Subject: Remote-controlled mower for steep banks

We sell and hire out grounds-care machines to road, rail and parks contractors. Their people still cut banks on foot with strimmers, and too many of them slip. We want a remote-controlled tracked lawn mower, so that the operator can stand clear. We expect to take 300 a year.

It must work and stand safely on banks of up to 45 degrees, and hold there with its power off. It should cut 550 mm wide and climb the steepest bank at 2 km/h or more. The operator sets the cutting height from the transmitter, at least from 30 to 160 mm. Humps, stones and stumps are everyday events.

It has to run on a battery, because much of the work is beside schools and houses. Our customers have 24 V chargers of up to 30 A. Reckon on an average draw of 850 W when mowing. We want 8 hours from one charge, and one person must be able to change the battery without tools.

To suit our customers' trailers, keep it within 1,100 mm wide, 1,050 mm long and 600 mm high with its lid shut, and below 175 kg. It lives outdoors, works in rain and is hosed down. It needs lights for work at dusk.

Blade tips must stay below 96 m/s. The blade must stop within 7 seconds of pressing a stop button on the machine or opening its lid, and the button must work even if the electronics have failed.

This is a middle-priced machine: contractors compare prices, but they also expect to repair it in their own workshops. We assume that you have the usual shop for such machines, with welding, machining, sheet and tube work and painting, and suppliers for castings, forgings, mouldings, rubber, heat treatment, plating, electronics and drives.

## Design

**What the bank asks for**

I size everything at the 175 kg limit. On 45 degrees the pull down the slope is 175 × 9.81 × sin 45° = 1,214 N. The other cases are the whole weight on one track (1,717 N), backing into a stump with full grip (also about 1,717 N), and a deck caught on a root while it is being lifted.

**Fitting a 550 mm cut into the trailer**

1. *The blade goes between the tracks.* The track loop is 801 mm long. Even a round 575 mm deck ahead of it would make about 1,376 mm, against 1,050 allowed. Between the tracks, the deck has 9.5 mm a side to chassis walls 594 mm apart. The price is that the ground under the tracks is cut only on the next pass.

2. *The battery sits above the rear half of the deck.* Behind the deck, its 183 mm depth would take the 934 mm machine to 1,117 mm. The electrics have that place, in a closed bay behind a bulkhead.

3. *One 145 Ah pack, changed during the day.* Eight hours at 850 W, using 90 % of the charge, needs 315 Ah. By proportion from the 19 kg pack that is 41 kg, and takes my estimated 156 kg to 178 kg. I keep the small pack and the shorter run, and ask the buyer: will three packs a day do? A strap with a cam buckle, a latching plug and a folding handle let it out without tools.

**Climbing and holding**

4. *The sprocket is high at the rear.* On the rear idler's axis, 78 mm up, a gearbox of 55 mm radius would clear the ground by only 23 mm. At 236 mm it clears by 181 mm.

5. *Each track has a 600 W brushless motor with a 36:1 spur reducer.* The track's cords run at 86 mm radius, so each side needs 1,214 × 0.086 / 2 = 52 N m before losses. The motor gives 1.9 N m × 36 × 0.9 = 62 N m at 83 rpm, which is 2.7 km/h. A worm reducer at about 70 % would give 48 N m, which is too little. A spur gear runs back, so a spring-applied brake of 4 N m sits on the motor. It holds 4 × 36 = 144 N m at the sprocket.

6. *The drive shaft is C45, 20 mm at the gearbox.* At the 90 N m peak its torsion is about 57 MPa, before the keyway's notch. The 6 mm key bears at about 140 MPa. A stop on the brake's 144 N m raises these to 92 and 220 MPa: fatigue, with the track's pull added, is still to be worked out. A self-aligning bearing outside the sprocket saves the shaft from overhanging. Its housing floats 1.5 mm each way until it is clamped, because a welded frame won't hold that line exactly.

7. *The frame is one weldment.* Box tubes of 50 × 2 mm join the 4 mm S355 walls to the track beams, and a third crosses low behind the deck. One track with all the weight bends that rear tube by 1,717 N × 93 mm = 160 N m, or 27 MPa. Each wall runs down under the nose into a 20 mm eye for a winch line from above, as the two tow eyes at the tail can't hold the mower with its nose uphill. With the whole weight on a bridle of 1 m legs, each eye is also pulled inward by about 270 N, which bends the wall by about 100 MPa at the front tube. With shackles in these eyes, keep the cut at 160 mm or lower: at 180 mm the deck's front corners come beside them, only 9.5 mm from the walls.

**Cutting over humps and stones**

8. *The deck hangs on four bell cranks joined by tie rods, so it stays level.* An actuator at each corner would need four that keep step. Arms of 120 mm swing 42 degrees each way and give cutting heights of 20 to 180 mm. With the deck estimated at 20 kg, the worst push is at the lowest cut: 196 N × 89 mm / 54 mm ≈ 325 N, shared by two 1,000 N actuators. Their screws lock themselves. With the deck caught on a root, each can twist the shaft by 1,200 N × 75 mm = 90 N m, or 57 MPa; the crank welds are still to be calculated. Slots of 25 degrees in the levers let the deck ride up about 45 mm from its lowest setting, and less near the top.

9. *The blade motor drives directly at 3,000 rpm.* The tip speed is π × 0.55 m × 50/s = 86 m/s. Two tip blades of hardened 42CrMo4 swing on hardened bushes and fold back on a stone. A rigid bar would pass the blow to the spindle.

10. *A steel skirt and apron end 8 mm below the cutting edges.* Outlets in the rear of the skirt let clippings out against a rubber flap.

**Stopping, and keeping water out**

11. *The stop has two paths.* One contact of the button and the hood sensor hold in a relay. The button's second contact directly breaks the supply to the contactor coil, brakes and controller key. The blade driver brakes by short circuit when its supply is cut.

12. *Rain may enter the hood's vents, but must not enter the units.* The motors, pack and actuators are IP65. The control board has its own sealed cover. The bulkhead seals against the underside of the control desk, but for 11.5 mm at each side, left for cables.

13. *Cables stay inside.* With every drive at its peak the mower draws 185 A, so the main cables are 35 mm² behind a 200 A fuse. The 30 A charge socket has its own 40 A fuse. The blade motor's cable hangs in a 340 mm loop from a clamp on the battery cradle, to follow the deck.

**Making 300 a year**

- Walls, beams, cranks, deck, shell and hood: laser-cut sheet, bent or rolled where needed, then welded and powder-coated. This needs no dedicated tools, and a workshop can straighten or weld the steel.
- Frame tubes and studs: sawn stock. Closed tubes need vent holes for welding and coating.
- Wheels, axles, shafts, hubs and bushes: turned. Keyways are milled or broached.
- Sprockets, blades and blade bushes: hardened.
- Flaps: die-cut EPDM.
- Board cover: moulded in clear PC, so that its two lights show. It is the one part that needs a mould, so I keep that to a plain two-plate tool.
- Bought: tracks, gearmotors, blade motor, actuators, battery, controllers, radio, lamps, latches, hinges, struts and bearings.

**Putting it together and getting back in**

1. Press in the clinch nuts, weld the frame and coat it with threads masked.
2. Fit wheels, tensioners and lift shafts.
3. Fit the gearmotors, shafts, sprockets and outer bearings. Work each track on with its front idler drawn back, then tension it.
4. Hang the finished deck and pin the tie rods and actuators.
5. Fit the electrics from behind, then the battery.
6. Lower the finished shell, slide spacers into its 2.5 mm side gaps and screw it down.
7. Connect the shell, then fit the service cover and track covers.

For service, six M5 screws release the rear cover, and a straight driver then reaches the electrical units. Track tension is set at the front idler.

**Check against the request**

| Target | Verdict |
|---|---|
| 550 mm cut | Met: the blade tips sweep 550 mm |
| Height 30–160 mm, from the transmitter | Met: 20–180 mm |
| 45° bank | Drive torque met by calculation, with 10 N m a side left for track losses. Grip (**missed** on wet grass, see the next row) and stability to be tested: I estimate tipping at 49° with the nose uphill, so normal starts and stops are ramped at 0.5 m/s². The stop button drops the brakes at once, without that ramp, so a stop while backing down needs its own test. By that 49°, braking at 1 m/s² already lifts the nose: skids must go under the tail, sized for this stop and humps, at a cost in ground clearance. Try them at the foot of a bank, where they touch before the tracks |
| Holding without power | Brakes met by calculation: 144 N m a side against 52. Grip **missed**: rubber on wet grass won't reach the tan 45° = 1.0 needed. Add steel spikes, clear of the lamp pods 5 mm above the tracks' inner edges, and test them; until they are proved, add a winch line from above, on a bridle of 1 m legs to the two eyes under the nose, or to the two tow eyes when the tail is uphill |
| 2 km/h uphill | 2.7 km/h by calculation, before track losses; to be tested |
| Humps, stones and stumps | To be tested. The walls and side tubes clear the ground by only 60 mm: ask the buyer how high the humps are, and raise the frame if they are higher, and work out the tipping angle again |
| 24 V, 30 A charger | Current met: 30 A socket. Voltage not shown: get the chargers' charging curve from the buyer and match it to the NMC pack. Spare packs need a charging lead, not yet in the model |
| 850 W average | To be tested |
| 8 hours | **Missed**: 24 V × 145 Ah × 0.9 / 850 W = 3.7 hours |
| Battery change without tools | Tools: met, by strap, plug and handle. One person: to be tried, as the pack weighs 19 kg and sits some 390 mm in from the tail; if that is too much, split it in two |
| 1,100 × 1,050 × 600 mm | Met: 958 × 934 × 510 mm, over screw heads |
| Below 175 kg | Specified at 156 kg, my sum by groups. To be weighed with the parts still to be drawn, which have 19 kg left |
| Tips below 96 m/s | 86 m/s at 3,000 rpm. Unloaded speed on a full pack isn't shown: the driver must cap it below 3,330 rpm, where the tips reach 96 m/s |
| Blade stop in 7 s | To be tested |
| Stop button independent of electronics | Cutting the power: met by its second contact. Braking the blade still needs its driver (**missed**): give its motor a spring-applied brake, fed through that contact, and check its height under the hood. The motor's cable now leaves where the brake must sit, and has to come out at the side |
| Rain and hosing | To be tested. The fan's IP55 stops the same jets as IP65, but less dust; the main fuse's holder is only covered, and must become a sealed one |
| Lights | Met: two 6 W lamps |
| Middle price | Not costed: get suppliers' prices before release |

Other weak spots: the brakes' hand releases are reached only with the battery out. Push-pull cables must bring them outside, for recovery on a bank, and be pulled only once a winch line holds the mower: freed, it runs away downhill. The releases latch, so push them back before the line comes off. The skirt's strength against a stump is an estimate with little reserve and needs a push test. It is 4 mm thick, as 3 mm would have only (3/4)² = 56 % of the bending strength. Spikes can raise the push from 1,717 N to the drives' peak, 2 × 90 N m / 0.086 m = 2,093 N, so test it at that.

**Next**

1. Draw the tail skids, the track spikes, the blade motor's brake and the cables for the brakes' hand releases, which the model below still lacks.
2. Prove them on a wet bank, and the stop while backing down on a dry one too, where spikes grip hardest; all hold up its release.
3. Get the buyer's answer on packs before release too: a no means a 41 kg pack, which breaks the weight limit, is too heavy for one person to change and has no room between the motors.

design.py (build123d, millimetres) builds the pieces and their assembly, and ends with product, the parts list, where each made piece names the folder of its shop programs. Its other words: bodies: what moves as one, the first standing still; joins: how the copies of a body hold; joints: a tree, each at 0 in the pose drawn; stops: copies that meet at the end of a range; loops: pins that close a linkage; couples: gears, screws, belts and cables; rolls: how it runs on the floor; cables: drawn only; order: each copy with the way it comes from, and how far; show: about six seconds of the product at work; along: threaded on before the wire is fixed; yearly: how many are made in a year; spec: the ratings, loads, sizes and flows of such a product; drives: what moves each axis; tools: tool points with their payload. Part 1 of 4:

FILE: design.py
import functools
from math import acos, asin, atan2, cos, degrees, hypot, pi, radians, sin, sqrt, tan

from build123d import *


# The nose points to -y, so the mower's left side is +x. Of a left and a right copy, the left one comes first.
SIDES = (1, -1)
X, Y, Z = Vector(1, 0, 0), Vector(0, 1, 0), Vector(0, 0, 1)
UP, DOWN = (Align.CENTER, Align.CENTER, Align.MIN), (Align.CENTER, Align.CENTER, Align.MAX)
CLEAR = {3: 3.4, 4: 4.5, 5: 5.5, 6: 6.6, 8: 9, 10: 11}  # ISO 273 clearance holes
PITCH = {3: 0.5, 4: 0.7, 5: 0.8, 6: 1, 8: 1.25, 10: 1.5}  # ISO 261 coarse threads
HEX = {5: 8, 6: 10, 8: 13, 10: 16, 12: 18, 22: 26}  # across flats
CLINCH = {4: (5.4, 7.9, 2), 5: (6.4, 8.7, 2), 6: (8.7, 11, 4)}  # shank, body and height of self-clinching nuts
WELD_NUT = (10.5, 14, 6.5)  # DIN 929 M8: hole, across flats, height
LOCK_T = 2.5  # pair of wedge-locking washers
SEAM = 0.2  # root gap of welded sheet seams
PANEL_HOLE, SENSOR_HOLE = 22.3, 12.2  # IEC 60947-5-1 mounting hole; M12 sensor

# Tracks
TRACK_X, TRACK_W, TRACK_PITCH, TRACK_LINKS = 390, 150, 60, 30
CARCASS, LUG_H, LUG_PHASE, BAND_W = 11, 12, 40, 24
LUG_FRONT = [(12, -11), (20, -18), (29, -15), (37, -8), (46, -8), (55, -14), (64, -17), (75, -12)]
LUG_BACK = [(75, 8), (62, 8), (53, 11), (46, 19), (40, 11), (32, 3), (23, -2), (12, 3)]
HORN_X, HORN_H, HORN_TIP, LINK_L = (7, 15), 20, (12, 13), 23  # guide horns and forged cross-links
LINK_H, POCKET_H = 12, 9  # the links stand proud between the horns, where dirt leaves sideways; the pockets clear the teeth's tips

# Running gear
WHEEL_R, RIM_W, HORN_PLAY, WHEEL_HUB_D, WHEEL_HUB_W, WHEEL_DISH_D = 55, 14, 1.5, 48, 44, 100
WHEEL_GROOVE = 2 * (HORN_X[1] + HORN_PLAY)
WHEEL_W = WHEEL_GROOVE + 2 * RIM_W
AXLE_Z = LUG_H + CARCASS + WHEEL_R
FRONT_Y, ROLLER_Y, REAR_Y = -348, -25, 297
WHEELS_Y = (FRONT_Y, ROLLER_Y, REAR_Y)
WHEEL_BEARING, SHAFT_BEARING = (15, 21.4, 35, 11), (20, 28.6, 47, 18)  # ISO 15 sizes 6202 and 2204: bore, inner ring, outside, width
AXLE_TAP, AXLE_HOLE, SPACER_D, SPACER_BORE, FIT = 20, 10.5, 21, 15.5, 0.01
CIRCLIP_GROOVE_D, CIRCLIP_GROOVE_W, CIRCLIP_T = 37, 1.6, 1.5  # DIN 472 for a bore of 35
BEAM_W, BEAM_T, BEAM_TOP, BEAM_EAR, BEAM_OPEN, BEAM_WINDOW = 78, 4, 34, 22, (76, 66), (27, 100, 10)
TAKE_UP, DRAW_BACK = 15, 24  # the front idler tensions the track, and gives 46 of slack to fit it
BEAM_IN = BEAM_W - 2 * BEAM_T
AXLE_D, AXLE_L, SPACER_L = WHEEL_BEARING[0] + FIT, BEAM_IN - 0.4, (BEAM_IN - 2 * WHEEL_BEARING[3]) / 3
WHEEL_BORE, CIRCLIP_AT = WHEEL_BEARING[2] - FIT, SPACER_L / 2 + WHEEL_BEARING[3]
EYE_W, EYE_H, EYE_BACK, EYE_FRONT, EYE_TAP, TENSION_ROD = 28, 22, 13, 22, 14, 90
LUG_Y, LUG_T, LUG_W, LUG_DROP, LUG_TAP = -287, 12, 30, 6, 12

# Track drives
DRIVE_Y, DRIVE_Z, TEETH, SPROCKET_T = 175, 236, 9, 10
SEAT_R = TEETH * TRACK_PITCH / (2 * pi) - CARCASS / 2
ROOT_R, TIP_R, TOOTH_W, SPROCKET_HOLES = SEAT_R - LINK_H, 85, (27, 25), (106, 18)
HUB_D, HUB_FLANGE_D, HUB_FLANGE_T, HUB_PCD, HUB_FROM, HUB_TO, SHIM_T = 40, 78, 10, 60, 364, 410, 2
SHAFT_D, SHAFT_COLLAR_D, HUB_BORE, SHAFT_FROM, SHAFT_COLLAR_X, SHAFT_TAP, SLIP = 20, 28, 22, 240, 304, 22, 0.02
BEARING_X, SHAFT_FILLET = HUB_TO + SHIM_T, 1.5
SHAFT_TO = BEARING_X + SHAFT_BEARING[3] - 0.5
END_T, SHAFT_WASHER, SPINDLE_WASHER = 5, (8.4, 27), (10.5, 36)
KEY_W, KEY_L, SPINDLE_KEY_L, KEY_DEPTH, KEY_OVER = 6, 32, 25, 3.5, 2.8  # DIN 6885 A
KEYS = ((272, SHAFT_D), (386, HUB_BORE))  # place, and diameter of the seat
SUPPORT_T, SUPPORT_W, SUPPORT_R, SUPPORT_FOOT, SUPPORT_BOLT_X, SUPPORT_BOLTS, SUPPORT_HOLE = 6, 104, 50, 40, 14, 80, 10.5
HOUSING_D, HOUSING_FLANGE_D, HOUSING_FLANGE_T, HOUSING_L, HOUSING_PCD, HOUSING_ROOM = 60, 98, 6, 43, 80, (38, 14)
HOUSING_FLOAT = 1.5  # each way: the housing finds the shaft before its screws are tightened
BUFFER = (20, 15, 10)  # rubber buffer behind the track cover: diameter, height, length of its M6 stud
GEAR_R, GEAR_W, GEAR_ANGLE, GEAR_PILOT_D, GEAR_PCD, SLEEVE_D = 55, 60, 50, 50, 84, 35
STAGES = ((49, 9, -22, 18), (40, 6, -42, 10))  # last and first stage of the reducer: wheel and pinion radius, where their faces start, width
GEAR_MIDDLE, GEAR_OFFSET = sum(STAGES[0][:2]), sum(STAGES[0][:2] + STAGES[1][:2])
MOTOR_D, MOTOR_L, ROTOR_D, ROTOR_SHAFT_D, BRAKE_D, BRAKE_L, BRAKE_DISC = 100, 135, 48, 12, 84, 42, (62, 6)
STATOR_L, BRAKE_LEVER, TERMINAL_AT, TERMINAL_SIZE = 70, 100, (62, 60), (26, 30, 40)

# Shell
SHELL_X, SKIN, CREASE_R = 305, 1.5, 4
SHELL_IN = SHELL_X - SKIN
NOSE_Y, NOSE_Z, NOSE_SLOPE, RIM_SLOPE, RIM_L = -406, 385, 70, 10.5, 626
RIM = Plane((0, NOSE_Y, NOSE_Z), X, (0, -sin(radians(RIM_SLOPE)), cos(radians(RIM_SLOPE))))
NOSE = Plane((0, NOSE_Y, NOSE_Z), X, (0, -sin(radians(NOSE_SLOPE)), cos(radians(NOSE_SLOPE))))
SHOULDER_X, SHOULDER_DROP = (284, 300), 0.8  # the chamfer narrows toward the rear
OPENING_X, OPENING_FROM, OPENING_TO = 244, 40, 578
NOSE_SIDE, NOSE_CHIN, CHIN_X = 204, 232, 108
EYE = [(122, -56), (206, -56), (217, -73), (110, -90)]
SLIT = [(94, -122), (280, -93), (280, -95), (113, -126), (83, -188), (51, -189)]
MESH_X, MESH_SPAN, MESH_T, MESH_PITCH = 290, (-40, -198), 1, 6
MESH_STUDS = [(side * x, u) for side in SIDES for x, u in ((255, -56), (200, -170))]
SILL_Z = 195
TAIL = [(420, 450), (446, 428), (446, 303)]
TAIL_FOOT_Y, ARCH_R = 275, 105
EAR = [(-376, SILL_Z), (-338, SILL_Z, 30), (-321, 160), (-321, 116), (-286, 116, 8), (-286, SILL_Z)]
EAR_SLOT = (-306, 148, 46, 12)
SHELL_SCREWS = [(-450, 226), (-391, 208), (292, 264)]  # the rear one lies behind the track
BLANK_AT, BLANK_D, BLANK_HOLE = (-440, 211), 11, 8
FAN_AT, FAN_W, FAN_T, FAN_PITCH, GRILLE_L = (351, 358), 80, 25, 71.5, 92
SOCKET_AT = (329, 430)
DESK_FROM = RIM.from_local_coords((0, RIM_L, 0))
DESK = Plane(DESK_FROM, X, X.cross(Vector(0, *TAIL[0]) - DESK_FROM))
ISOLATOR_AT, STOP_AT, AERIAL_AT, METER_AT, LIGHT_AT = ((x, 185) for x in (-226, -165, -115, -75, -40))  # on the desk
ISOLATOR_SIZE, ISOLATOR_STUDS, SENSOR_AT, SENSOR_SPAN = (48, 36), 26, (-262, 540), (-30, 16)
FLOOR_LAP, FLOOR_SCREWS_X = 24, (-230, 0, 230)

# Hood, in the plane of the rim
HOOD_FROM, HOOD_TO, HOOD_X = 24, 592, (260, 295)
HOOD_GAP, HOOD_LIP, CREASE, HOOD_END_H = 2.5, 10.5, (217, 115, 52), 17
HOOD_TOP = Plane((0, *CREASE[1:]), X, X.cross(Vector(0, HOOD_TO - CREASE[1], HOOD_END_H - CREASE[2])))
HOOD_FACET = Plane((0, HOOD_FROM, HOOD_LIP), X, X.cross(Vector(0, CREASE[1] - HOOD_FROM, CREASE[2] - HOOD_LIP)))
HOOD_OPEN = 100
VENT = [(32, 80), (96, 80), (180, 152), (180, 360), (102, 422), (32, 422)]
VENT_PITCH, VENT_WEB = 15, 2.2
HINGE_X, HINGE_W, HINGE_AXIS, HINGE_R, HINGE_T, HINGE_SCREW_V, HINGE_SCREWS, KNUCKLES = 144, 52, (19.5, 5.8), 3.6, 2, 10, 33, 4
LATCH_AT, LATCH_SIZE, LATCH_CUT, LATCH_PIVOT, LATCH_OPEN = (205, 427), (31, 74), (26, 66), (25, -5), 70
STAY_SCREW_X, STAY_SCREWS_AT = 212, (251, 278)
STRUT_X, STRUT_W, STRUT_TUBE, STRUT_FOOT, STRUT_DROP, BRACKET_T, BRACKET_W = 222, 10, 220, (130, -22), 24, 3, 44  # gas struts
BRACE_SIZE, STRUT_BRACKET_W, STRUT_NECK, STRUT_THREAD = (564, 4, 25), 32, 25, 11
STRUT_L, STRUT_TRAVEL, STRUT_SPARE = 419, 170, 10  # full length between the eyes, what the hood uses of the stroke, and what is left with it shut
SEAL_W, SEAL_T = 8, 4
RADIO_Y, RADIO_SIZE = 146, (160, 46, 122)

# Lamp pods and track covers
POD_Y, POD_OUT, POD_TOP, POD_BOTTOM, POD_CHAMFER, POD_RECESS = (-411, -126), (48, 22), (346, 367), 237, (22, 30), 5
POD_SCREWS, POD_CABLE, GROMMET_D = [(-378, 322), (-378, 292), (-180, 322)], (-345, 308), 12
LAMP_AT, LAMP_SIZE, LAMP_SCREWS, LENS_L, LED_PITCH = (25, 292), (28, 100), 86, 76, 12
COVER_GAP = 5  # the track floats 1.5 on its wheels
COVER_X = TRACK_X + TRACK_W / 2 + COVER_GAP
COVER = [(-405, 45, 34), (306, 45, 36), (306, 108, 30), (172, 334, 62), (-405, 122, 50)]
COVER_POST, POST_T, POST_W, COVER_STUD_Y, COVER_STUD_D = (ROLLER_Y, 215), 6, 24, 162, 16
PATCH_AT, PATCH_PITCH, PATCH_SIZE = (98, 146), (25, 12), (125, 38)

# Chassis
WALL_T, PLATE_T, SHELL_GAP, SHELL_SPACER = 4, 2.5, 2.5, (6.6, 20)
WALL_X = SHELL_IN - SHELL_GAP
WALL_IN = WALL_X - WALL_T
LEDGE_Z, LEDGE_X, LEDGE_Y = 248, 233, (-432, 40)
BULKHEAD_Y, BULKHEAD_T, BULKHEAD_LOW, BULKHEAD_LIP, BULKHEAD_SEAL = 302, 2, 100, 28, (12, 5, 3.7)  # the seal's width, its thickness, and the gap that it fills
BULKHEAD_FRONT = BULKHEAD_Y - BULKHEAD_T
CABLE_WAY = 5  # above the walls the bulkhead stands back from the shell's cables and their clips
# A box tube joins each wall to its track beam; with the rear and the front tube they make one welded frame round the deck
TUBE_W, FRONT_TUBE_W, FRAME_TUBE_W, TUBE_WALL, VENT_D, TUBE_CAP = 30, 40, 50, 2, 5, (47, 3)
SIDE_TUBE_Y, SIDE_TUBE_Z, REAR_TUBE_Z, TOP_TUBE_Z, ACCESS_D = (-215, 270), 85, 150, 377, 25
WALL_LOW, WALL_TOP, WALL_NOSE_Y, WALL_SLOT = SIDE_TUBE_Z - FRAME_TUBE_W / 2, 445, -456.5, (-272, 184, 22, 8)
NOSE_EYE = (-440, 172)  # in a lug of the wall under the nose, for a winch line from above
WALL = [(-471, 198, 5), (-458, 152, 16), (-422, 152, 16), (-404, 198, 10), (-325, 198, 20), (SIDE_TUBE_Y[0] - 10, WALL_LOW, 20), (SIDE_TUBE_Y[1] + 6, WALL_LOW, 4), (SIDE_TUBE_Y[1] + 10, BULKHEAD_LOW, 10), (BULKHEAD_Y, BULKHEAD_LOW),
        (BULKHEAD_Y, WALL_TOP, 4), (240, WALL_TOP, 10), (152, 400, 10), (90, 238), (LEDGE_Y[1], 238)]
GUSSET_L, GUSSET_TOE, TOW_AT, TOW_T, TOW_R, TOW_HOLE, TOW_OUT = 80, 8, (240, 143), 6, 18, 20, 30
BATTERY_SIZE, BATTERY_Y, BATTERY_PLAY, HANDLE = (380, 183, 165), 58, (2, 1), (116, 50, 12)  # the handle's clear opening, and its bar
CRADLE_Z, CRADLE_H, CRADLE_LIP, CRADLE_TOP_L, LEAD_IN = 290, 104, 30, 60, (8, 14)
CRADLE_X, CRADLE_HALF = (size / 2 + play + PLATE_T for size, play in zip(BATTERY_SIZE, BATTERY_PLAY))
CLAMP_LUG, CLAMP_Y, CLAMP_Z = (30, 46), -37, 382  # a lug on the cradle's left cheek, its width and where it starts, carries the blade cable's clamp
CLAMP_R, CLAMP_W, CLAMP_TAB, CLAMP_DROP = 9.5, 12, 1.6, 21  # the clamp's outer radius, its width, its doubled tab, and its stud below the cable
STRAP_Y, STRAP_W, STRAP_T, STRAP_SLOT = 38, 25, 1.5, (32, 34, 6)  # the slot's height above the cradle's underside, and its size
TOP_TUBE_Y = BATTERY_Y + CRADLE_HALF + TUBE_W / 2
PLUG_AT, PLUG_SIZE, PLUG_POLES = (-128, 40), (64, 44, 24), 20
LOOM_D, LOOM_BORE, LOOM_HOLES = 20, 11.4, {"left": (262, 402), "right": (-283, 402), "plus": (-174, 415), "minus": (-118, 436), "brakes": (55, 280)}
# Units on the bulkhead: place, size of the foot, height, screw pattern
CONTROLLER, BLADE_DRIVER = ((0, 359), (170, 110), 46, (156, 58)), ((190, 388), (110, 85), 46, (98, 0))
CONTACTOR, FUSE, RECEIVER = ((-132, 372), (76, 50), 58, (62, 0)), ((-200, 270), (120, 36), 30, (106, 0)), ((-10, 268), (66, 28), 14, (56, 0))
CHARGE_FUSE, CONTROL_FUSE = ((-262, 330), (64, 24), 24, (52, 0)), ((-98, 270), (64, 24), 24, (52, 0))
UNITS_M5 = (CONTROLLER, BLADE_DRIVER, CONTACTOR, FUSE, CHARGE_FUSE, CONTROL_FUSE)
LAMP_RUN, LAMP_CLIP_H = ((225, 456), (-210, 340)), 4  # the lamps' cables are clipped to the shell, and lift off with it
SENSOR_RUN_Z, WAY_CLIP_Y = 464, (310, 292)  # the hood sensor's cable runs above the right lamp's; each has a clip where it passes the bulkhead
BOOT_R, BOOT_H, SOCKET_L, BUS_Z = 10, 22, 6, (372, 404)  # each stud has a rubber boot; plus and minus run level from unit to unit
STUDS = {CONTROLLER: [(-40, BUS_Z[0]), (10, BUS_Z[1])], BLADE_DRIVER: [(190, z) for z in BUS_Z], CONTACTOR: [(x, BUS_Z[0]) for x in (-146, -118)],
         FUSE: [(x, FUSE[0][1]) for x in (LOOM_HOLES["plus"][0], ISOLATOR_AT[0])]}
# Keyed sockets and glands in the units' sides: x, height above the bulkhead, z, and the way that they face
SOCKETS = {CONTROLLER: [(20, 30, 304, -Z)], BLADE_DRIVER: [(148, 36, 352, -X)], CONTACTOR: [(-116, 40, 347, -Z)],
           CHARGE_FUSE: [(-262, 14, 342, Z), (-270, 14, 318, -Z)], CONTROL_FUSE: [(-107, 14, 282, Z), (-89, 14, 282, Z)]}
# The motors' sockets reach forward through the bulkhead: thread and length of a socket, diameter and length of a plug
MOTOR_SOCKETS, MOTOR_SOCKET, MOTOR_PLUG, PLUG_THREAD = {CONTROLLER: [(25, 378), (-25, 378)], BLADE_DRIVER: [(216, 412)]}, (24, 14), (30, 50), 10
MOTOR_PORTS = [p for places in MOTOR_SOCKETS.values() for p in places]
BOARD_AT, BOARD_SIZE, BOARD_T, STANDOFF_L = (182, 290), (150, 90), 1.6, 10
BOARD_HOLES = [(x, y) for x in (-71, 0, 71) for y in (-41, 41)]
BOARD_TOP = STANDOFF_L - BULKHEAD_T + BOARD_T
# The board's two sealed headers differ in their number of ways: place seen from the parts' side, and pins in the longest of three rows
HEADERS, HEADER_PITCH, HEADER_PIN, HEADER_HOLE = {"chassis": ((35, 20), 12), "shell": ((-42, 20), 8)}, 4, (1.3, 3.2), 1.75
HEADER_H, HEADER_RIM, SHROUD_W, SHROUD_H, LOOM_PLUG_H = 19, 5, 20, 16, 36
LID_WALL, LID_FLANGE, LID_DRAFT, LID_ROOM, LID_SCREWS, LID_EAR, LID_SEAL = 2.5, 3, 1, 1.5, (177, 60), (12, 8), (6, 3, 2)  # the seal's width, its thickness, and the gap that it fills

# Deck lift
LIFT_Y, LIFT_Z, LIFT_D, ARM, LEVER, LINK_T = (-340, -5), 270, 20, 120, 75, 5
CUT, CUT_RANGE, HANG = 95, (20, 180), 170  # cutting height as drawn, its range, and the hanger pins above the blades
RAIL_X, LINK_GAP, LINK_END_R, LINK_HUB_R = 200, 6, 13, 17
CRANK_X = RAIL_X + LINK_T + LINK_GAP
TIE_X = CRANK_X + LINK_T + LINK_GAP
PIN_D, PIN_HOLE, PIN_PLAY, PIN_HEAD, PIN_GROOVE, PIN_TAIL = 10, 10.2, 0.08, (16, 3), (8, 1.1), 3  # groove for DIN 6799 8
BUSH_D, BUSH_FLANGE_D, BUSH_PRESS, END_PLAY = 14, 19, 0.04, 1
RAM_X, RAM_FORK, RAM_FOOT, RAM_TUBE, RAM_ROD, RAM_LEAD = 254, 22, (-70, 336), 186, 187, (21, 36)
LINK_GRIP, RAM_GRIP = 2 * LINK_T + LINK_GAP + END_PLAY, 2 * LINK_T + RAM_FORK + END_PLAY / 2  # head to clip, with play for welding and coat
RAM_LUG_FOOT, FLOAT = (-95, 25), 25  # degrees that the lift can run ahead of its actuators: the deck rides up 45 over a hump
BLOCK_X, BLOCK_SIZE, BLOCK_SCREWS, BLOCK_BORE, BLOCK_PRESS = 283, (20, 60, 40), 42, (23, 15), 0.07  # the bore takes an ISO 3547 bush 20 x 23 x 15
LIFT_L = 2 * (BLOCK_X - BLOCK_SIZE[0] / 2 + BLOCK_BORE[1] - END_PLAY)

# Deck and blades
CUT_D, DECK_R, DECK_FRONT, DECK_TOP, SKIRT_H, SKIRT_T, FRONT_PIN = 550, 287.5, 300, 52, 60, 4, 115  # skirt and apron end 8 below the cutting edges
OUTLETS, OUTLET_ANGLE, OUTLET_WEB, OUTLET_Z = 7, 13, 5, (-40, -8)  # clippings leave to the rear, above the band that guards the blades
RAIL_H, RAIL_Y, RIB_Y, RIB_T, RIB_H, RIB_FLAT = 20, (-245, 196), 95, 3, 45, 90
DRAIN_X, DRAIN_R = 175, 10  # arches in the ribs' feet let rain out of the well round the motor
FLAP_T, FLAP_H, REAR_FLAP_H, FLAP_PITCH, FLAP_SCREW, FLAP_HOLE, FLAP_DROP, STRIP_W = 4, 60, 100, 112, 11, 6, 17, 20
FLAP_SCREWS_X = [k * FLAP_PITCH for k in range(-2, 3)]
SPINDLE_D, SPINDLE_PILOT_D, SPINDLE_PCD, SPINDLE_TOP, BLADE_ANGLE = HUB_BORE, 80, 145, 6.5, 30
BLADE_T, BLADE_AT, BLADE_W, BLADE_ROOT_R, BLADE_BEVEL, BLADE_LAND, BLADE_PLAY = 4, 185, 56, 20, 25, 0.3, 0.5
WING_FROM, WING_W, WING_ANGLE, WING_BEND_R = 28, 24, 20, 8  # the leading half is bent down: it lifts the grass, and cuts below the pivot
WING_DROP = WING_W * tan(radians(WING_ANGLE))
CARRIER_T, CARRIER_R, CARRIER_PCD, BLADE_HUB_FLANGE_T = 5, (50, 24), 60, 12
BLADE_HOLE, BLADE_BUSH_D, BLADE_BUSH_FLANGE, BLADE_SPIGOT, BLADE_LEAD = 10.2, 20, (34, 5), (14, 4.5), (0, -34, 147)
COUNTERSINK_D = 22.4  # ISO 10642 M10
BLADE_Z = round(WING_DROP) - DECK_TOP
CARRIER_Z = BLADE_Z + BLADE_T + BLADE_PLAY
BLADE_HUB_L = -CARRIER_Z - SPINDLE_TOP


def swing(cut):
    """Angle of the lift arms above level at a cutting height."""
    return asin((cut + HANG - LIFT_Z) / ARM)


def lever_pin(shaft_y, cut=CUT):
    return shaft_y - LEVER * sin(swing(cut)), LIFT_Z + LEVER * cos(swing(cut))


def arm_pin(shaft_y):
    return shaft_y + ARM * cos(swing(CUT)), CUT + HANG


def ram_length(cut):
    y, z = lever_pin(LIFT_Y[0], cut)
    return hypot(y - RAM_FOOT[0], z - RAM_FOOT[1])


DECK_AT = Vector(0, arm_pin(LIFT_Y[0])[0] + FRONT_PIN, CUT + DECK_TOP)
HOOD_PLANE = Plane(RIM.location * HOOD_TOP.location)
STAY_AT = sum(STAY_SCREWS_AT) / 2
STRUT_LOW, STRUT_HIGH = RIM.from_local_coords((0, *STRUT_FOOT)), HOOD_PLANE.from_local_coords((0, STAY_AT, -STRUT_DROP))
HOOD_PIVOT = RIM.from_local_coords((0, *HINGE_AXIS))


# ---------------------------------------------------------------- sketch and sheet features

def outline(*corners):
    """A flat face through corners (x, y), or (x, y, radius) where one is rounded."""
    return panel([(x, y, 0, *r) for x, y, *r in corners])


def panel(corners):
    """A flat face through corners (x, y, z), or (x, y, z, radius) where one is rounded."""
    face = Face(Wire.make_polygon([tuple(c)[:3] for c in corners]))
    for c in corners:
        if len(tuple(c)) > 3:
            face = face.fillet_2d(c[3], [face.vertices().sort_by_distance(c[:3])[0]])
    return face


def tangents(circles):
    """Outward direction of each straight of a belt that runs clockwise round circles (x, y, radius)."""
    pairs = zip(circles, circles[1:] + circles[:1])
    return [atan2(b[1] - a[1], b[0] - a[0]) + asin((b[2] - a[2]) / hypot(b[0] - a[0], b[1] - a[1])) + pi / 2 for a, b in pairs]


def wrap(*circles):
    """The face inside a belt that runs clockwise round circles (x, y, radius)."""
    ways, edges = tangents(circles), []
    on = lambda c, a: (c[0] + c[2] * cos(a), c[1] + c[2] * sin(a))
    for k, c in enumerate(circles):
        turn = (ways[k - 1] - ways[k]) % (2 * pi)
        edges.append(Edge.make_three_point_arc(on(c, ways[k - 1]), on(c, ways[k] + turn / 2), on(c, ways[k])))
        edges.append(Edge.make_line(on(c, ways[k]), on(circles[(k + 1) % len(circles)], ways[k])))
    face = Face(Wire(edges))
    return face if face.normal_at().Z > 0 else -face


def edges_of(points):
    return list(zip(points, points[1:] + points[:1]))


def common_edge(first, second):
    """Where two outlines share a line: its start, direction and length, and whether they run the same way."""
    for a, b in edges_of(first):
        way = (b - a).normalized()
        for c, d in edges_of(second):
            if max((p - a).cross(way).length for p in (c, d)) < 1e-5:
                low, high = sorted((p - a).dot(way) for p in (c, d))
                low, high = max(low, 0), min(high, (b - a).length)
                if high - low > 0.1:
                    return a + way * low, way, high - low, (d - c).dot(way) > 0


def folded(t, r, *faces, holes=(), relief=0):
    """Sheet of thickness t from the corners of its flat faces on one side, the first anticlockwise as seen from that side.
    Each further face is bent, with inner radius r, from the first one that it meets; where it meets others, an open seam is left.
    holes: wires of the openings in the first face. relief: how far a bend stops short of a corner where it meets another."""
    points = [[Vector(*tuple(c)[:3]) for c in face] for face in faces]
    flats, bends = [panel(face) for face in faces], []
    normal = lambda k: sum((a.cross(b) for a, b in edges_of(points[k])), Vector()).normalized()

    def trim(k, start, way, length, depth):
        inward = normal(k).cross(way)
        for end, out in ((start, -way), (start + way * length, way)):
            sides = [q - end for a, b in edges_of(points[k]) for p, q in ((a, b), (b, a)) if (p - end).length < 1e-5]
            reach, deep = (4 * depth + t, depth) if sides else (t + 0.5, depth + t)
            if not sides or max(side.dot(out) for side in sides) > 1e-5:
                flats[k] -= panel([end - inward, end + out * reach - inward, end + out * reach + inward * deep, end + inward * deep])
        flats[k] -= panel([start - inward, start + way * length - inward, start + way * length + inward * depth, start + inward * depth])

    for k in range(1, len(faces)):
        met = [(j, found) for j in range(k) if (found := common_edge(points[j], points[k]))]
        if met[0][1][3]:
            points[k].reverse()
        for j, (start, way, length, _) in met:
            angle = acos(normal(j).dot(normal(k)))
            convex = normal(j).cross(normal(k)).dot(way) > 0
            setback = (r + t * convex) * tan(angle / 2) if j == met[0][0] else t * tan(angle / 2) + SEAM / 2
            trim(j, start, way, length, setback)
            trim(k, start + way * length, -way, length, setback)
            if j == met[0][0]:
                bends.append((j, k, start, way, length, setback, angle, convex))
    if holes:
        flats[0] = Face(flats[0].faces()[0].outer_wire(), list(holes))
    solids = [Solid.extrude(flat.faces()[0], normal(k) * -t) for k, flat in enumerate(flats)]
    for j, k, start, way, length, setback, angle, convex in bends:
        spans = []
        for side, line in ((j, start + normal(j).cross(way) * setback), (k, start - normal(k).cross(way) * setback)):
            along = [(Vector(v) - line).dot(way) for v in flats[side].vertices() if (Vector(v) - line).cross(way).length < 1e-5]
            spans.append((max(min(along), 0), min(max(along), length)))
        line = start + normal(j).cross(way) * setback
        a, b = line + way * max(s[0] for s in spans), line + way * min(s[1] for s in spans)
        others = [p for bend in bends if bend[1] != k for p in (bend[2], bend[2] + bend[3] * bend[4])]
        a, b = (p + way * step * any((q - end).length < 1e-5 for q in others) for p, step, end in ((a, relief, start), (b, -relief, start + way * length)))
        axis = Axis(line - normal(j) * (r + t), way) if convex else Axis(line + normal(j) * r, -way)
        solids.append(Solid.revolve(panel([a, b, b - normal(j) * t, a - normal(j) * t]), degrees(angle), axis))
    return solids[0].fuse(*solids[1:], glue=True, tol=1e-5)


def strip(t, r, half, *profile):
    """Sheet of one width about x = 0, bent along x through the (y, z) corners of its upper or outer side."""
    return folded(t, r, *[[(-half, *a), (half, *a), (half, *b), (-half, *b)] for a, b in zip(profile, profile[1:])])


def section(profile):
    """Half section (radius, z) of a turned piece, in the XZ plane."""
    return panel([(r, 0, z) for r, z in profile])


def pattern(size):
    """Centres of a screw pattern of two or four."""
    return sorted({(a * size[0] / 2, b * size[1] / 2) for a in SIDES for b in SIDES})


def ring(diameter, count=4, start=45):
    return [(diameter / 2 * cos(radians(start + 360 * k / count)), diameter / 2 * sin(radians(start + 360 * k / count))) for k in range(count)]


def rim(x, along, up=0):
    return RIM.from_local_coords((x, along, up))


def meet(a, b, plane):
    """Where the line through a and b passes a plane."""
    return a + (b - a) * ((plane.origin - a).dot(plane.z_dir) / (b - a).dot(plane.z_dir))


def inside(point, corners):
    return all((b[0] - a[0]) * (point[1] - a[1]) >= (b[1] - a[1]) * (point[0] - a[0]) for a, b in edges_of(corners))


def opposite(part):
    """The piece for the other side of the mower."""
    with BuildPart() as other:
        add(part.mirror(Plane.YZ))
    return other.part


# ---------------------------------------------------------------- shell

def shoulder(along):
    """Upper and lower edge of the chamfer that runs along the left side."""
    x = SHOULDER_X[0] + (SHOULDER_X[1] - SHOULDER_X[0]) * along / RIM_L
    return rim(x, along), rim(SHELL_X, along, (x - SHELL_X) * SHOULDER_DROP)


def make_nose():
    """Front plate with its eyes and slits, and the ledge that carries the hinges."""
    corner = NOSE.to_local_coords(meet(shoulder(0)[1], shoulder(RIM_L)[1], NOSE)).Y
    half = [(CHIN_X, -NOSE_CHIN), (SHELL_X, -NOSE_SIDE), (SHELL_X, corner), (SHOULDER_X[0], 0)]
    front = [NOSE.from_local_coords(p) for p in half + [(-x, u) for x, u in half[::-1]]]
    ledge = [rim(-SHOULDER_X[0], 0), rim(SHOULDER_X[0], 0), rim(OPENING_X, OPENING_FROM), rim(-OPENING_X, OPENING_FROM)]
    with BuildPart() as nose:
        add(folded(SKIN, SKIN, front, ledge))
        with BuildSketch(NOSE):
            for side in SIDES:
                for opening in (EYE, SLIT):
                    Polygon([(side * x, u) for x, u in opening[::-side]], align=None)
        extrude(amount=SKIN, both=True, mode=Mode.SUBTRACT)
        with Locations(RIM), Locations([(x, HINGE_SCREW_V) for x in HINGE_SCREWS_X]):
            Hole(CLINCH[4][0] / 2, SKIN)
    return nose.part


HINGE_SCREWS_X = [side * HINGE_X + way * HINGE_SCREWS / 2 for side in SIDES for way in SIDES]


def make_nose_mesh():
    """Black backing behind the nose, perforated behind the eyes."""
    top, bottom = MESH_SPAN
    grid = [((i + j % 2 / 2) * MESH_PITCH, -j * MESH_PITCH * sqrt(3) / 2) for i in range(40) for j in range(20)]
    with BuildPart() as mesh:
        with BuildSketch():
            with Locations((0, (top + bottom) / 2)):
                RectangleRounded(2 * MESH_X, top - bottom, 6)
            with Locations([(side * x, u) for x, u in grid if inside((x, u), EYE[::-1]) for side in SIDES]):
                Circle(MESH_PITCH / 4, mode=Mode.SUBTRACT)
            with Locations(MESH_STUDS):
                Circle(CLEAR[5] / 2, mode=Mode.SUBTRACT)
        extrude(amount=-MESH_T)
    return mesh.part


@functools.cache
def shell_side():
    """Side wall, chamfered shoulder and ledge in one sheet, with what both sides share."""
    behind_nose, end = NOSE.offset(-SKIN), RIM_L - 0.8
    upper, lower = (meet(a, b, behind_nose) for a, b in zip(shoulder(0), shoulder(RIM_L)))
    upper_end, lower_end = shoulder(end)
    chin = behind_nose.from_local_coords((SHELL_X, -NOSE_SIDE))
    peak, down = DESK.from_local_coords((SHELL_X, 3)), (lower_end - lower).cross(X).normalized()
    lower_edge = [*EAR, (TAIL_FOOT_Y, SILL_Z), (*TAIL[2], 8), TAIL[1], TAIL[0]]
    wall = [chin, *[(SHELL_X, *p) for p in lower_edge], peak, peak + down * 10, lower_end + down * 6.5, lower_end, lower]
    ledge = [upper, upper_end, rim(OPENING_X, end), rim(OPENING_X, OPENING_FROM + 2 * SEAM)]
    with BuildPart() as side:
        add(folded(SKIN, CREASE_R, wall, [lower, lower_end, upper_end, upper], ledge))
        with Locations(Plane.YZ.offset(SHELL_X)):
            with Locations((DRIVE_Y, DRIVE_Z)):
                Hole(ARCH_R, SKIN)
            with Locations(SHELL_SCREWS + POD_SCREWS):
                Hole(CLEAR[6] / 2, SKIN)
            with Locations(POD_CABLE):
                Hole(GROMMET_D / 2, SKIN)
            with Locations(BLANK_AT):
                Hole(BLANK_HOLE / 2, SKIN)
        with BuildSketch(Plane.YZ.offset(SHELL_X)), Locations(EAR_SLOT[:2]):
            SlotOverall(*EAR_SLOT[2:], rotation=90)
        extrude(amount=-SKIN, mode=Mode.SUBTRACT)
    return side.part


def make_left_side():
    """Takes the fan and the charge socket."""
    with BuildPart() as side:
        add(shell_side())
        with Locations(Plane.YZ.offset(SHELL_X)):
            with Locations(SOCKET_AT):
                Hole(PANEL_HOLE / 2, SKIN)
            with Locations(FAN_AT):
                Hole(FAN_W / 2 - 3, SKIN)
                with Locations(pattern((FAN_PITCH, FAN_PITCH))):
                    Hole(CLEAR[4] / 2, SKIN)
    return side.part


def make_right_side():
    with BuildPart() as side:
        add(opposite(shell_side()))
        with Locations(RIM), Locations(SENSOR_AT):  # hood sensor
            Hole(SENSOR_HOLE / 2, SKIN)
    return side.part


def make_fan_grille():
    with BuildPart() as grille:
        with BuildSketch():
            RectangleRounded(GRILLE_L, FAN_W + 2, 2)
            with GridLocations(0, 5, 1, 13):
                SlotOverall(FAN_W - 18, 2.5, mode=Mode.SUBTRACT)
            with Locations(pattern((FAN_PITCH, FAN_PITCH))):
                Circle(CLEAR[4] / 2, mode=Mode.SUBTRACT)
        extrude(amount=SKIN)
    return grille.part


FLOOR_Z = SILL_Z + (BULKHEAD_Y + SKIN - TAIL_FOOT_Y) * (TAIL[2][1] - SILL_Z) / (TAIL[2][0] - TAIL_FOOT_Y)
FLOOR_TOP_Z, FLOOR_LOW_Z = TAIL[1][1] - FLOOR_LAP + 9, FLOOR_Z - FLOOR_LAP + 9


def make_rear_panel():
    """Ledge for the latches, sloping control desk, and a lip over the service cover. Its controls are the isolator, the stop button and the light switch."""
    half, tongue = SHELL_IN - SEAM / 2, OPENING_X - SEAM
    profile = [(DESK_FROM.Y, DESK_FROM.Z), *TAIL[:2], (TAIL[1][0], TAIL[1][1] - FLOOR_LAP)]
    faces = [[(-half, *a), (half, *a), (half, *b), (-half, *b)] for a, b in zip(profile, profile[1:])]
    ledge = [rim(-tongue, OPENING_TO), rim(tongue, OPENING_TO), rim(tongue, RIM_L), rim(-tongue, RIM_L)]
    with BuildPart() as rear:
        add(folded(SKIN, SKIN, *faces, ledge))
        with Locations(DESK):
            with Locations(ISOLATOR_AT, STOP_AT, METER_AT, LIGHT_AT):
                Hole(PANEL_HOLE / 2, SKIN)
            with Locations(AERIAL_AT):
                Hole(SENSOR_HOLE / 2, SKIN)
        with Locations(Plane.XZ.offset(SKIN - TAIL[2][0])), Locations([(x, FLOOR_TOP_Z) for x in FLOOR_SCREWS_X]):
            Hole(CLEAR[5] / 2, SKIN)
    return rear.part


def make_rear_floor():
    """Service cover behind and under the electrics: with it off, a straight driver reaches every unit's screws and studs."""
    back, front = TAIL[2][0] - SKIN, BULKHEAD_Y + SKIN
    with BuildPart() as floor:
        add(strip(SKIN, SKIN, SHELL_IN - 0.5, (back, FLOOR_TOP_Z + 10), (back, TAIL[2][1]), (front, FLOOR_Z), (front, FLOOR_Z - FLOOR_LAP)))
        with Locations(Plane.XZ.offset(SKIN - back)), Locations([(x, FLOOR_TOP_Z) for x in FLOOR_SCREWS_X]):
            Hole(CLINCH[5][0] / 2, SKIN)
        with Locations(Plane.XZ.offset(-BULKHEAD_Y)), Locations([(x, FLOOR_LOW_Z) for x in FLOOR_SCREWS_X]):
            Hole(CLEAR[5] / 2, SKIN)
    return floor.part


def make_shell_spacer():
    """Slid in at each screw once the shell is down over the chassis"""
    return flat_washer(*SHELL_SPACER, SHELL_GAP)


def vent_cells():
    """Honeycomb cut off at the vent's outline; scraps of cells are left solid."""
    vent, cell = outline(*VENT), outline(*ring((VENT_PITCH - VENT_WEB) / cos(pi / 6), 6, 30))
    places = [Pos((i + j % 2 / 2) * VENT_PITCH + VENT[0][0], VENT[0][1] + 4 + j * VENT_PITCH * sqrt(3) / 2) for i in range(11) for j in range(27)]
    cells = [face for face in (Sketch([cell.moved(place) for place in places]) & vent).faces() if face.area > cell.area / 4]
    return cells + [face.mirror(Plane.YZ) for face in cells]


def make_hood():
    """One sheet: top with two honeycomb vents, front and side facets, and a lip all round. The two front seams are welded."""
    front, rear = Vector(HOOD_X[0], HOOD_FROM, HOOD_LIP), Vector(HOOD_X[1], HOOD_TO, HOOD_LIP)
    crease = Vector(CREASE)
    facet = Plane(front, z_dir=(rear - front).cross(crease - front))
    end = meet(Vector(0, HOOD_TO, HOOD_END_H), Vector(1, HOOD_TO, HOOD_END_H), facet)
    other = lambda p: Vector(-p.X, p.Y, p.Z)
    low = lambda p: Vector(p.X, p.Y, HOOD_GAP)
    left = [[crease, front, rear, end], [front, low(front), low(rear), rear]]
    stops = [-HOOD_X[0], *sorted(side * HINGE_X + way * (HINGE_W + 1) / 2 for side in SIDES for way in SIDES), HOOD_X[0]]  # the hinge leaves pass the lip
    lips = [(HOOD_FACET.from_local_coords((a, 0)), HOOD_FACET.from_local_coords((b, 0))) for a, b in zip(stops[::2], stops[1::2])]
    notched = [p for a, b in lips for p in (a + HOOD_FACET.y_dir * 4, a, b, b + HOOD_FACET.y_dir * 4)][1:-1]
    faces = [[other(crease), crease, end, other(end)], [*notched, crease, other(crease)], *left, *[[other(p) for p in face] for face in left]]
    faces += [[a, low(a), low(b), b] for a, b in lips + [(end, other(end))]]
    with BuildSketch() as fittings:
        for side in SIDES:
            with Locations((side * LATCH_AT[0], LATCH_AT[1])):
                Rectangle(*LATCH_CUT)
            with Locations([(side * STAY_SCREW_X, y) for y in STAY_SCREWS_AT]):
                Circle(CLEAR[5] / 2)
    with BuildPart() as hood:
        add(folded(SKIN, CREASE_R, *faces, holes=[HOOD_TOP * hole.outer_wire() for hole in vent_cells() + fittings.faces()], relief=0.6), clean=False)
    return hood.part


def make_stay_bracket():
    """Under the hood's top, for the gas strut. The origin is under the top, on the leg's face toward the strut."""
    foot, leg, half = STRUT_X + STRUT_W / 2 - STAY_SCREW_X, STRUT_DROP - SKIN, BRACKET_W / 2
    with BuildPart() as bracket:
        add(folded(BRACKET_T, BRACKET_T, [(-BRACKET_T, -half, 0), (foot + 9, -half, 0, 4), (foot + 9, half, 0, 4), (-BRACKET_T, half, 0)],
                   [(-BRACKET_T, -half, 0), (-BRACKET_T, half, 0), (-BRACKET_T, half, -leg - 10, 14), (-BRACKET_T, -half, -leg - 10, 14)]))
        with Locations([(foot, y - STAY_AT) for y in STAY_SCREWS_AT]):
            Hole(CLEAR[5] / 2, BRACKET_T)
        with Locations(Plane.YZ), Locations((0, -leg)):
            Hole(3, BRACKET_T)
    return bracket.part


def make_strut_bracket():
    """Welded under the shell's ledge and to the brace, for the gas strut's foot"""
    foot, leg, half = OPENING_X + 18 - STRUT_X - STRUT_W / 2, -STRUT_FOOT[1] - SKIN, STRUT_BRACKET_W / 2
    with BuildPart() as bracket:
        add(folded(BRACKET_T, BRACKET_T, [(0, -half, 0), (foot, -half, 0), (foot, half, 0), (0, half, 0)],
                   [(0, -half, 0), (0, half, 0), (0, half, -leg - 10, 6), (0, -half, -leg - 10, 6)]))
        with Locations(Plane.YZ.offset(BRACKET_T)), Locations((0, -leg)):
            Hole(3, BRACKET_T)
    return bracket.part


def make_shell_brace():
    """Flat bar on edge that takes the gas struts' push to the shell's shoulders"""
    with BuildPart() as brace:
        Box(*BRACE_SIZE, align=(Align.CENTER, Align.MAX, Align.MAX))
    return brace.part


def pod_corners(inset=0):
    """Outline of a lamp pod seen from the side, anticlockwise from its lower front corner."""
    (front, rear), (dy, dz) = POD_Y, POD_CHAMFER
    return [(front, POD_BOTTOM + inset), (rear - dy - inset / 2, POD_BOTTOM + inset), (rear - inset, POD_BOTTOM + dz + inset / 3), (rear - inset, POD_TOP[1] - inset * 1.1), (front, POD_TOP[0] - inset)]


def pod_out(y):
    return POD_OUT[0] + (POD_OUT[1] - POD_OUT[0]) * (y - POD_Y[0]) / (POD_Y[1] - POD_Y[0])


@functools.cache
def make_left_pod():
    """Wedge-shaped cover, open to the front; x = 0 is the shell's side."""
    corners = pod_corners()
    outer = [(pod_out(y), y, z) for y, z in corners]
    rims = [[a, b, (0, *b[1:]), (0, *a[1:])] for a, b in zip(outer, outer[1:])]
    with BuildPart() as pod:
        add(folded(SKIN, SKIN, outer, *rims, relief=1))
    return pod.part


def make_right_pod():
    return opposite(make_left_pod())


@functools.cache
def make_left_pod_base():
    """Back of the pod, bent out in front to carry the lamp."""
    inset, face = SKIN + SEAM, POD_Y[0] + POD_RECESS
    low, *back, high = pod_corners(inset)
    out = pod_out(face) - inset - SEAM
    with BuildPart() as base:
        add(folded(SKIN, SKIN, [(0, face, high[1]), *[(0, *p) for p in back[::-1]], (0, face, low[1])],
                   [(0, face, low[1]), (out, face, low[1], 2), (out, face, high[1], 2), (0, face, high[1])]))
        with Locations(Plane.YZ.offset(SKIN)):
            with Locations(POD_SCREWS):
                Hole(CLINCH[6][0] / 2, SKIN)
            with Locations(POD_CABLE):
                Hole(GROMMET_D / 2, SKIN)
        with Locations(Plane.XZ.offset(-face)), Locations(LAMP_AT):
            Hole(5, SKIN)
            with Locations(pattern((0, LAMP_SCREWS))):
                Hole(CLINCH[4][0] / 2, SKIN)
    return base.part


def make_right_pod_base():
    return opposite(make_left_pod_base())


COVER_SCREWS = [(LUG_Y, AXLE_Z - LUG_DROP), (COVER_STUD_Y, AXLE_Z - LUG_DROP), COVER_POST]


def make_track_cover():
    """Flat guard with a slanted patch of holes that fade toward its ends."""
    with BuildPart() as cover:
        with BuildSketch():
            add(outline(*COVER))
            with Locations(COVER_SCREWS):
                Circle(CLEAR[6] / 2, mode=Mode.SUBTRACT)
            for row in range(-2, 3):
                for k in range(-4, 5):
                    along, up = k * PATCH_PITCH[0], row * PATCH_PITCH[1]
                    size = 1 - hypot(along / PATCH_SIZE[0], up / PATCH_SIZE[1])
                    if size > 0.08:
                        with Locations((PATCH_AT[0] + along + row * PATCH_PITCH[0] / 2, PATCH_AT[1] + up)):
                            SlotOverall(round(7 + 12 * size), round(2.5 + 7 * size), mode=Mode.SUBTRACT)
        extrude(amount=SKIN)
    return cover.part


# ---------------------------------------------------------------- chassis

GEAR_SCREWS = [(DRIVE_Y + y, DRIVE_Z + z) for y, z in ring(GEAR_PCD, 4, GEAR_ANGLE + 45)]
BLOCK_SCREWS_Y = [y + way * BLOCK_SCREWS / 2 for y in LIFT_Y for way in SIDES]


@functools.cache
def make_left_wall():
    """Side of the chassis, with a ledge for the lift and an eye under the nose; x = 0 is its outer face."""
    top = [(LEDGE_Y[1], LEDGE_Z), (LEDGE_Y[0], LEDGE_Z)]
    nose = [(LEDGE_Y[0], WALL[-1][1]), (WALL_NOSE_Y, WALL[-1][1], 6)]
    inner = LEDGE_X - WALL_X
    with BuildPart() as wall:
        add(folded(WALL_T, WALL_T, [(0, *p) for p in WALL + top + nose], [(0, *top[0]), (0, *top[1]), (inner, *top[1], 6), (inner, *top[0], 6)]))
        with Locations(Plane.YZ):
            with Locations((DRIVE_Y, DRIVE_Z)):
                Hole(GEAR_PILOT_D / 2 + 0.15, WALL_T)
            with Locations(GEAR_SCREWS):
                Hole(CLEAR[8] / 2, WALL_T)
            with Locations((ROLLER_Y, AXLE_Z)):
                Hole(ACCESS_D / 2, WALL_T)
            with Locations(NOSE_EYE):
                Hole(TOW_HOLE / 2, WALL_T)
            with Locations(SHELL_SCREWS):
                Hole(CLINCH[6][0] / 2, WALL_T)
        with Locations([(BLOCK_X - WALL_X, y, LEDGE_Z) for y in BLOCK_SCREWS_Y]):
            Hole(CLINCH[6][0] / 2, WALL_T)
        with BuildSketch(Plane.YZ), Locations(WALL_SLOT[:2]):
            SlotOverall(*WALL_SLOT[2:])
        extrude(amount=-WALL_T, mode=Mode.SUBTRACT)
    return wall.part


def make_right_wall():
    return opposite(make_left_wall())


def square_tube(width, wall, length):
    with BuildPart() as tube:
        with BuildSketch(Plane.YZ):
            RectangleRounded(width, width, 1.5 * wall)
            RectangleRounded(width - 2 * wall, width - 2 * wall, wall / 2, mode=Mode.SUBTRACT)
        extrude(amount=length / 2, both=True)
        with Locations((0, 0, wall - width / 2)):  # vent for welding and coating
            Cylinder(VENT_D / 2, 2 * wall, align=(Align.CENTER, Align.CENTER, Align.MAX), mode=Mode.SUBTRACT)
    return tube.part


def make_cross_tube():
    return square_tube(TUBE_W, TUBE_WALL, 2 * WALL_IN)


def make_front_tube():
    return square_tube(FRONT_TUBE_W, TUBE_WALL, 2 * WALL_IN)


def make_rear_tube():
    """Keeps the tracks from spreading, low down behind the deck."""
    return square_tube(FRAME_TUBE_W, TUBE_WALL, 2 * WALL_IN)


SIDE_TUBE_L, SIDE_TUBE_AT = SIDE_TUBE_Y[1] - SIDE_TUBE_Y[0], sum(SIDE_TUBE_Y) / 2
ACCESS_AT = (ROLLER_Y - SIDE_TUBE_AT, 0, AXLE_Z - SIDE_TUBE_Z)


def make_side_tube():
    """Takes the track beam's twist to the rear tube; a socket reaches the roller's inner screw through it."""
    with BuildPart() as tube:
        add(square_tube(FRAME_TUBE_W, TUBE_WALL, SIDE_TUBE_L))
        with Locations(Plane(ACCESS_AT, X, Y)):
            Hole(ACCESS_D / 2)
    return tube.part


def make_tube_cap():
    with BuildPart() as cap:
        with BuildSketch():
            RectangleRounded(TUBE_CAP[0], TUBE_CAP[0], 2)
        extrude(amount=TUBE_CAP[1])
    return cap.part


def make_gusset():
    """Knee between a wall and the rear tube's underside; the origin is their corner."""
    low = WALL_LOW - REAR_TUBE_Z + FRAME_TUBE_W / 2
    with BuildPart() as gusset:
        with BuildSketch(Plane.XZ):
            add(outline((0, 0), (-GUSSET_L, 0), (-GUSSET_L, -GUSSET_TOE), (-GUSSET_TOE, low), (0, low)))
        extrude(amount=WALL_T / 2, both=True)
    return gusset.part

def make_tow_eye():
    """For recovery and lashing; it stands on the bulkhead where the rear tube backs it."""
    with BuildPart() as eye:
        with BuildSketch(Plane.YZ):
            Rectangle(TOW_OUT, 2 * TOW_R, align=(Align.MIN, Align.CENTER))
            with Locations((TOW_OUT, 0)):
                Circle(TOW_R)
                Circle(TOW_HOLE / 2, mode=Mode.SUBTRACT)
        extrude(amount=TOW_T / 2, both=True)
    return eye.part


def unit_screws(*units):
    return [(at[0] + x, at[1] + z) for at, _, _, screws in units for x, z in pattern(screws)]


BOARD_POSTS, LID_POSTS = ([(BOARD_AT[0] + x, BOARD_AT[1] + z) for x, z in places] for places in (BOARD_HOLES, pattern(LID_SCREWS)))
REAR_FLAP_Z = BULKHEAD_LOW + 12
BULKHEAD_NUTS = unit_screws(*UNITS_M5) + LID_POSTS + [(x, FLOOR_LOW_Z) for x in FLOOR_SCREWS_X] + [(x, REAR_FLAP_Z) for x in FLAP_SCREWS_X]
BULKHEAD_TOP = meet(Vector(0, BULKHEAD_Y, 0), Vector(0, BULKHEAD_Y, 1), DESK.offset(-SKIN - BULKHEAD_SEAL[2]))


def make_bulkhead():
    """Shuts the electrics off from the mowing bay, up to a seal under the desk, and carries the rear flap."""
    lip = BULKHEAD_TOP - DESK.y_dir * BULKHEAD_LIP
    with BuildPart() as bulkhead:
        add(strip(BULKHEAD_T, BULKHEAD_T, WALL_IN, (lip.Y, lip.Z), (BULKHEAD_Y, BULKHEAD_TOP.Z), (BULKHEAD_Y, BULKHEAD_LOW)))
        with Locations([(side * WALL_IN, BULKHEAD_Y, WALL_TOP) for side in SIDES]):
            Box(2 * CABLE_WAY, 3 * BULKHEAD_LIP, 2 * (lip.Z - WALL_TOP), align=UP, mode=Mode.SUBTRACT)
        with Locations(Plane.XZ.offset(-BULKHEAD_FRONT)):
            with Locations(*LOOM_HOLES.values()):
                Hole(LOOM_D / 2, BULKHEAD_T)
            with Locations(MOTOR_PORTS):
                Hole(MOTOR_SOCKET[0] / 2 + 0.5, BULKHEAD_T)
            with Locations(BULKHEAD_NUTS):
                Hole(CLINCH[5][0] / 2, BULKHEAD_T)
            with Locations(unit_screws(RECEIVER)):
                Hole(CLINCH[4][0] / 2, BULKHEAD_T)
            with Locations(BOARD_POSTS):
                Hole(2.1, BULKHEAD_T)
    return bulkhead.part


def make_cradle():
    """Tray for the battery, flared on all sides to lead it in; its corner seams are welded, and its back is welded to the upper cross tube."""
    x, y, (out, up), short = CRADLE_X, CRADLE_HALF, LEAD_IN, PLATE_T + 1.5
    floor = [(-x, -y, 0), (-x, y, 0), (x, y, 0), (x, -y, 0)]
    ends = [[(-x, at, 0), (x, at, 0), (x, top, high), (-x, top, high)] for at, top, high in ((y, y, CRADLE_H), (-y, -y - out, CRADLE_LIP))]
    front, back = -y - out, -y - out + CLAMP_LUG[0]
    lug = {1: [(back, CLAMP_LUG[1], 5), (back, CRADLE_H), (front, CRADLE_H)], -1: []}
    cheeks = [[(side * x, *p) for p in ((-y, 0), (y, 0), (y, CRADLE_H), (y - CRADLE_TOP_L, CRADLE_H), *lug[side], (front, CRADLE_LIP))] for side in SIDES]
    flare = lambda a, b, way: [a, b, b + way * out + Z * up, a + way * out + Z * up]
    flares = [flare(Vector(short - x, y, CRADLE_H), Vector(x - short, y, CRADLE_H), Y)]
    flares += [flare(Vector(side * x, y - CRADLE_TOP_L, CRADLE_H), Vector(side * x, y - short, CRADLE_H), X * side) for side in SIDES]
    flares.append(flare(Vector(x, front, CRADLE_H), Vector(x, back, CRADLE_H), X))
    with BuildPart() as cradle:
        add(folded(PLATE_T, PLATE_T, floor, *ends, *cheeks, *flares))
        with BuildSketch(), GridLocations(115, 0, 3, 1):
            RectangleRounded(85, 110, 15)
        extrude(amount=PLATE_T, mode=Mode.SUBTRACT)
        with BuildSketch(Plane.YZ), Locations((STRAP_Y - BATTERY_Y, STRAP_SLOT[0] + STRAP_SLOT[2] / 2)):
            SlotOverall(*STRAP_SLOT[1:])
        extrude(amount=x, both=True, mode=Mode.SUBTRACT)
    return cradle.part


def make_actuator_lug():
    """Its long foot spreads the actuator's thrust along the ledge."""
    high, (toe, heel), r = RAM_FOOT[1] - LEDGE_Z, RAM_LUG_FOOT, LINK_END_R
    with BuildPart() as lug:
        with BuildSketch():
            add(outline((toe, -high), (heel, -high), (r, 0), (-r, 0), (-r - 4, -high / 2, 20), (toe, 8 - high, 4)))
            Circle(r)
            Circle(PIN_HOLE / 2, mode=Mode.SUBTRACT)
        extrude(amount=LINK_T)
    return lug.part


# ---------------------------------------------------------------- running gear and drives

def make_track_beam():
    """Upturned channel with a slot for the front idler and two windows for the roller's rims; z = 0 is the height of the axles."""
    x, front, rear, (bridge, long, deep) = BEAM_W / 2, FRONT_Y + BEAM_OPEN[0], REAR_Y - BEAM_OPEN[1], BEAM_WINDOW
    first, last, r = FRONT_Y - TAKE_UP - BEAM_EAR, REAR_Y + BEAM_EAR, BEAM_EAR - 2
    cheek = [(front, BEAM_TOP), (front, BEAM_EAR), (first, BEAM_EAR, r), (first, -BEAM_EAR, r), (last, -BEAM_EAR, r), (last, BEAM_EAR, r), (rear, BEAM_EAR), (rear, BEAM_TOP)]
    with BuildPart() as beam:
        add(folded(BEAM_T, BEAM_T, [(-x, front, BEAM_TOP), (x, front, BEAM_TOP), (x, rear, BEAM_TOP), (-x, rear, BEAM_TOP)], *[[(side * x, *p) for p in cheek] for side in SIDES]))
        with BuildSketch(Plane.YZ):
            with Locations((FRONT_Y + (DRAW_BACK - TAKE_UP) / 2, 0)):
                SlotCenterToCenter(TAKE_UP + DRAW_BACK, AXLE_HOLE)
            with Locations((ROLLER_Y, 0), (REAR_Y, 0)):
                Circle(AXLE_HOLE / 2)
        extrude(amount=x, both=True, mode=Mode.SUBTRACT)
        with BuildSketch(Plane.XY.offset(BEAM_TOP)), Locations((0, ROLLER_Y)):
            Rectangle(BEAM_W, long)
            Rectangle(bridge, long, mode=Mode.SUBTRACT)
        extrude(amount=-deep, mode=Mode.SUBTRACT)
        with Locations((0, DRIVE_Y, BEAM_TOP)), Locations(pattern((2 * SUPPORT_BOLT_X, SUPPORT_BOLTS))):  # one beam serves either side
            Hole(WELD_NUT[0] / 2, BEAM_T)
    return beam.part


LUG_L = COVER_X - TRACK_X - BEAM_W / 2


def lug_blank():
    with BuildPart() as blank:
        with BuildSketch(Plane.XZ):
            add(outline((0, -LUG_W / 2), (LUG_L, -LUG_W / 2, 2), (LUG_L, LUG_W / 2, 12), (0, LUG_W / 2)))
            with Locations((EYE_W / 2, 0)):
                Circle(CLEAR[10] / 2, mode=Mode.SUBTRACT)
        extrude(amount=LUG_T / 2, both=True)
    return blank.part


def make_tension_lug():
    """Abutment of a tension rod; the outer ones carry the track cover on their ends."""
    with BuildPart() as lug:
        add(lug_blank())
        add(bore(6, LUG_TAP).moved(Plane.YZ.offset(LUG_L).location * Pos(0, -LUG_DROP)), mode=Mode.SUBTRACT)
    return lug.part


def make_cover_stud():
    """Carries the rear of the track cover; z = 0 lies on the beam."""
    with BuildPart() as stud:
        Cylinder(COVER_STUD_D / 2, LUG_L, align=UP)
        add(bore(6, LUG_TAP).moved(Pos(0, 0, LUG_L)), mode=Mode.SUBTRACT)
    return stud.part


def bore(d, depth):
    """A blind tapped hole down from z = 0: the thread, three pitches of tap drill and its point."""
    core, deep = (d - PITCH[d]) / 2, depth + 3 * PITCH[d]
    return Solid.revolve(section([(0, 0), (d / 2, 0), (d / 2, -depth), (core, -depth), (core, -deep), (0, -deep - core * tan(radians(31)))]), 360, Axis.Z)


def make_tension_eye():
    """Rides on the axle screw and takes the tension rod; x = 0 lies on the beam."""
    with BuildPart() as eye:
        with Locations((EYE_W / 2, (EYE_FRONT - EYE_BACK) / 2, 0)):
            Box(EYE_W, EYE_FRONT + EYE_BACK, EYE_H)
        with Locations(Plane.YZ.offset(EYE_W)):
            Hole(AXLE_HOLE / 2)
        with Locations(Plane((EYE_W / 2, 0, 0), X, Y)):
            Cylinder(5, EYE_FRONT, align=UP, mode=Mode.SUBTRACT)
    return eye.part


def make_cover_post():
    """Stands off the beam's outer cheek and carries the top of the track cover; the origin is the screw."""
    low, half, foot = AXLE_Z + BEAM_TOP - BEAM_WINDOW[2] - POST_T - 2 - COVER_POST[1], POST_W / 2, -LUG_L
    with BuildPart() as post:
        add(folded(POST_T, POST_T, [(0, -half, low), (0, half, low), (0, half, 12, 10), (0, -half, 12, 10)], [(0, -half, low), (0, half, low), (foot, half, low), (foot, -half, low)]))
        with Locations(Plane.YZ):
            Hole(3, POST_T)
    return post.part


def turned(profile):
    with BuildPart() as part:
        revolve(section(profile), Axis.Z)
    return part.part
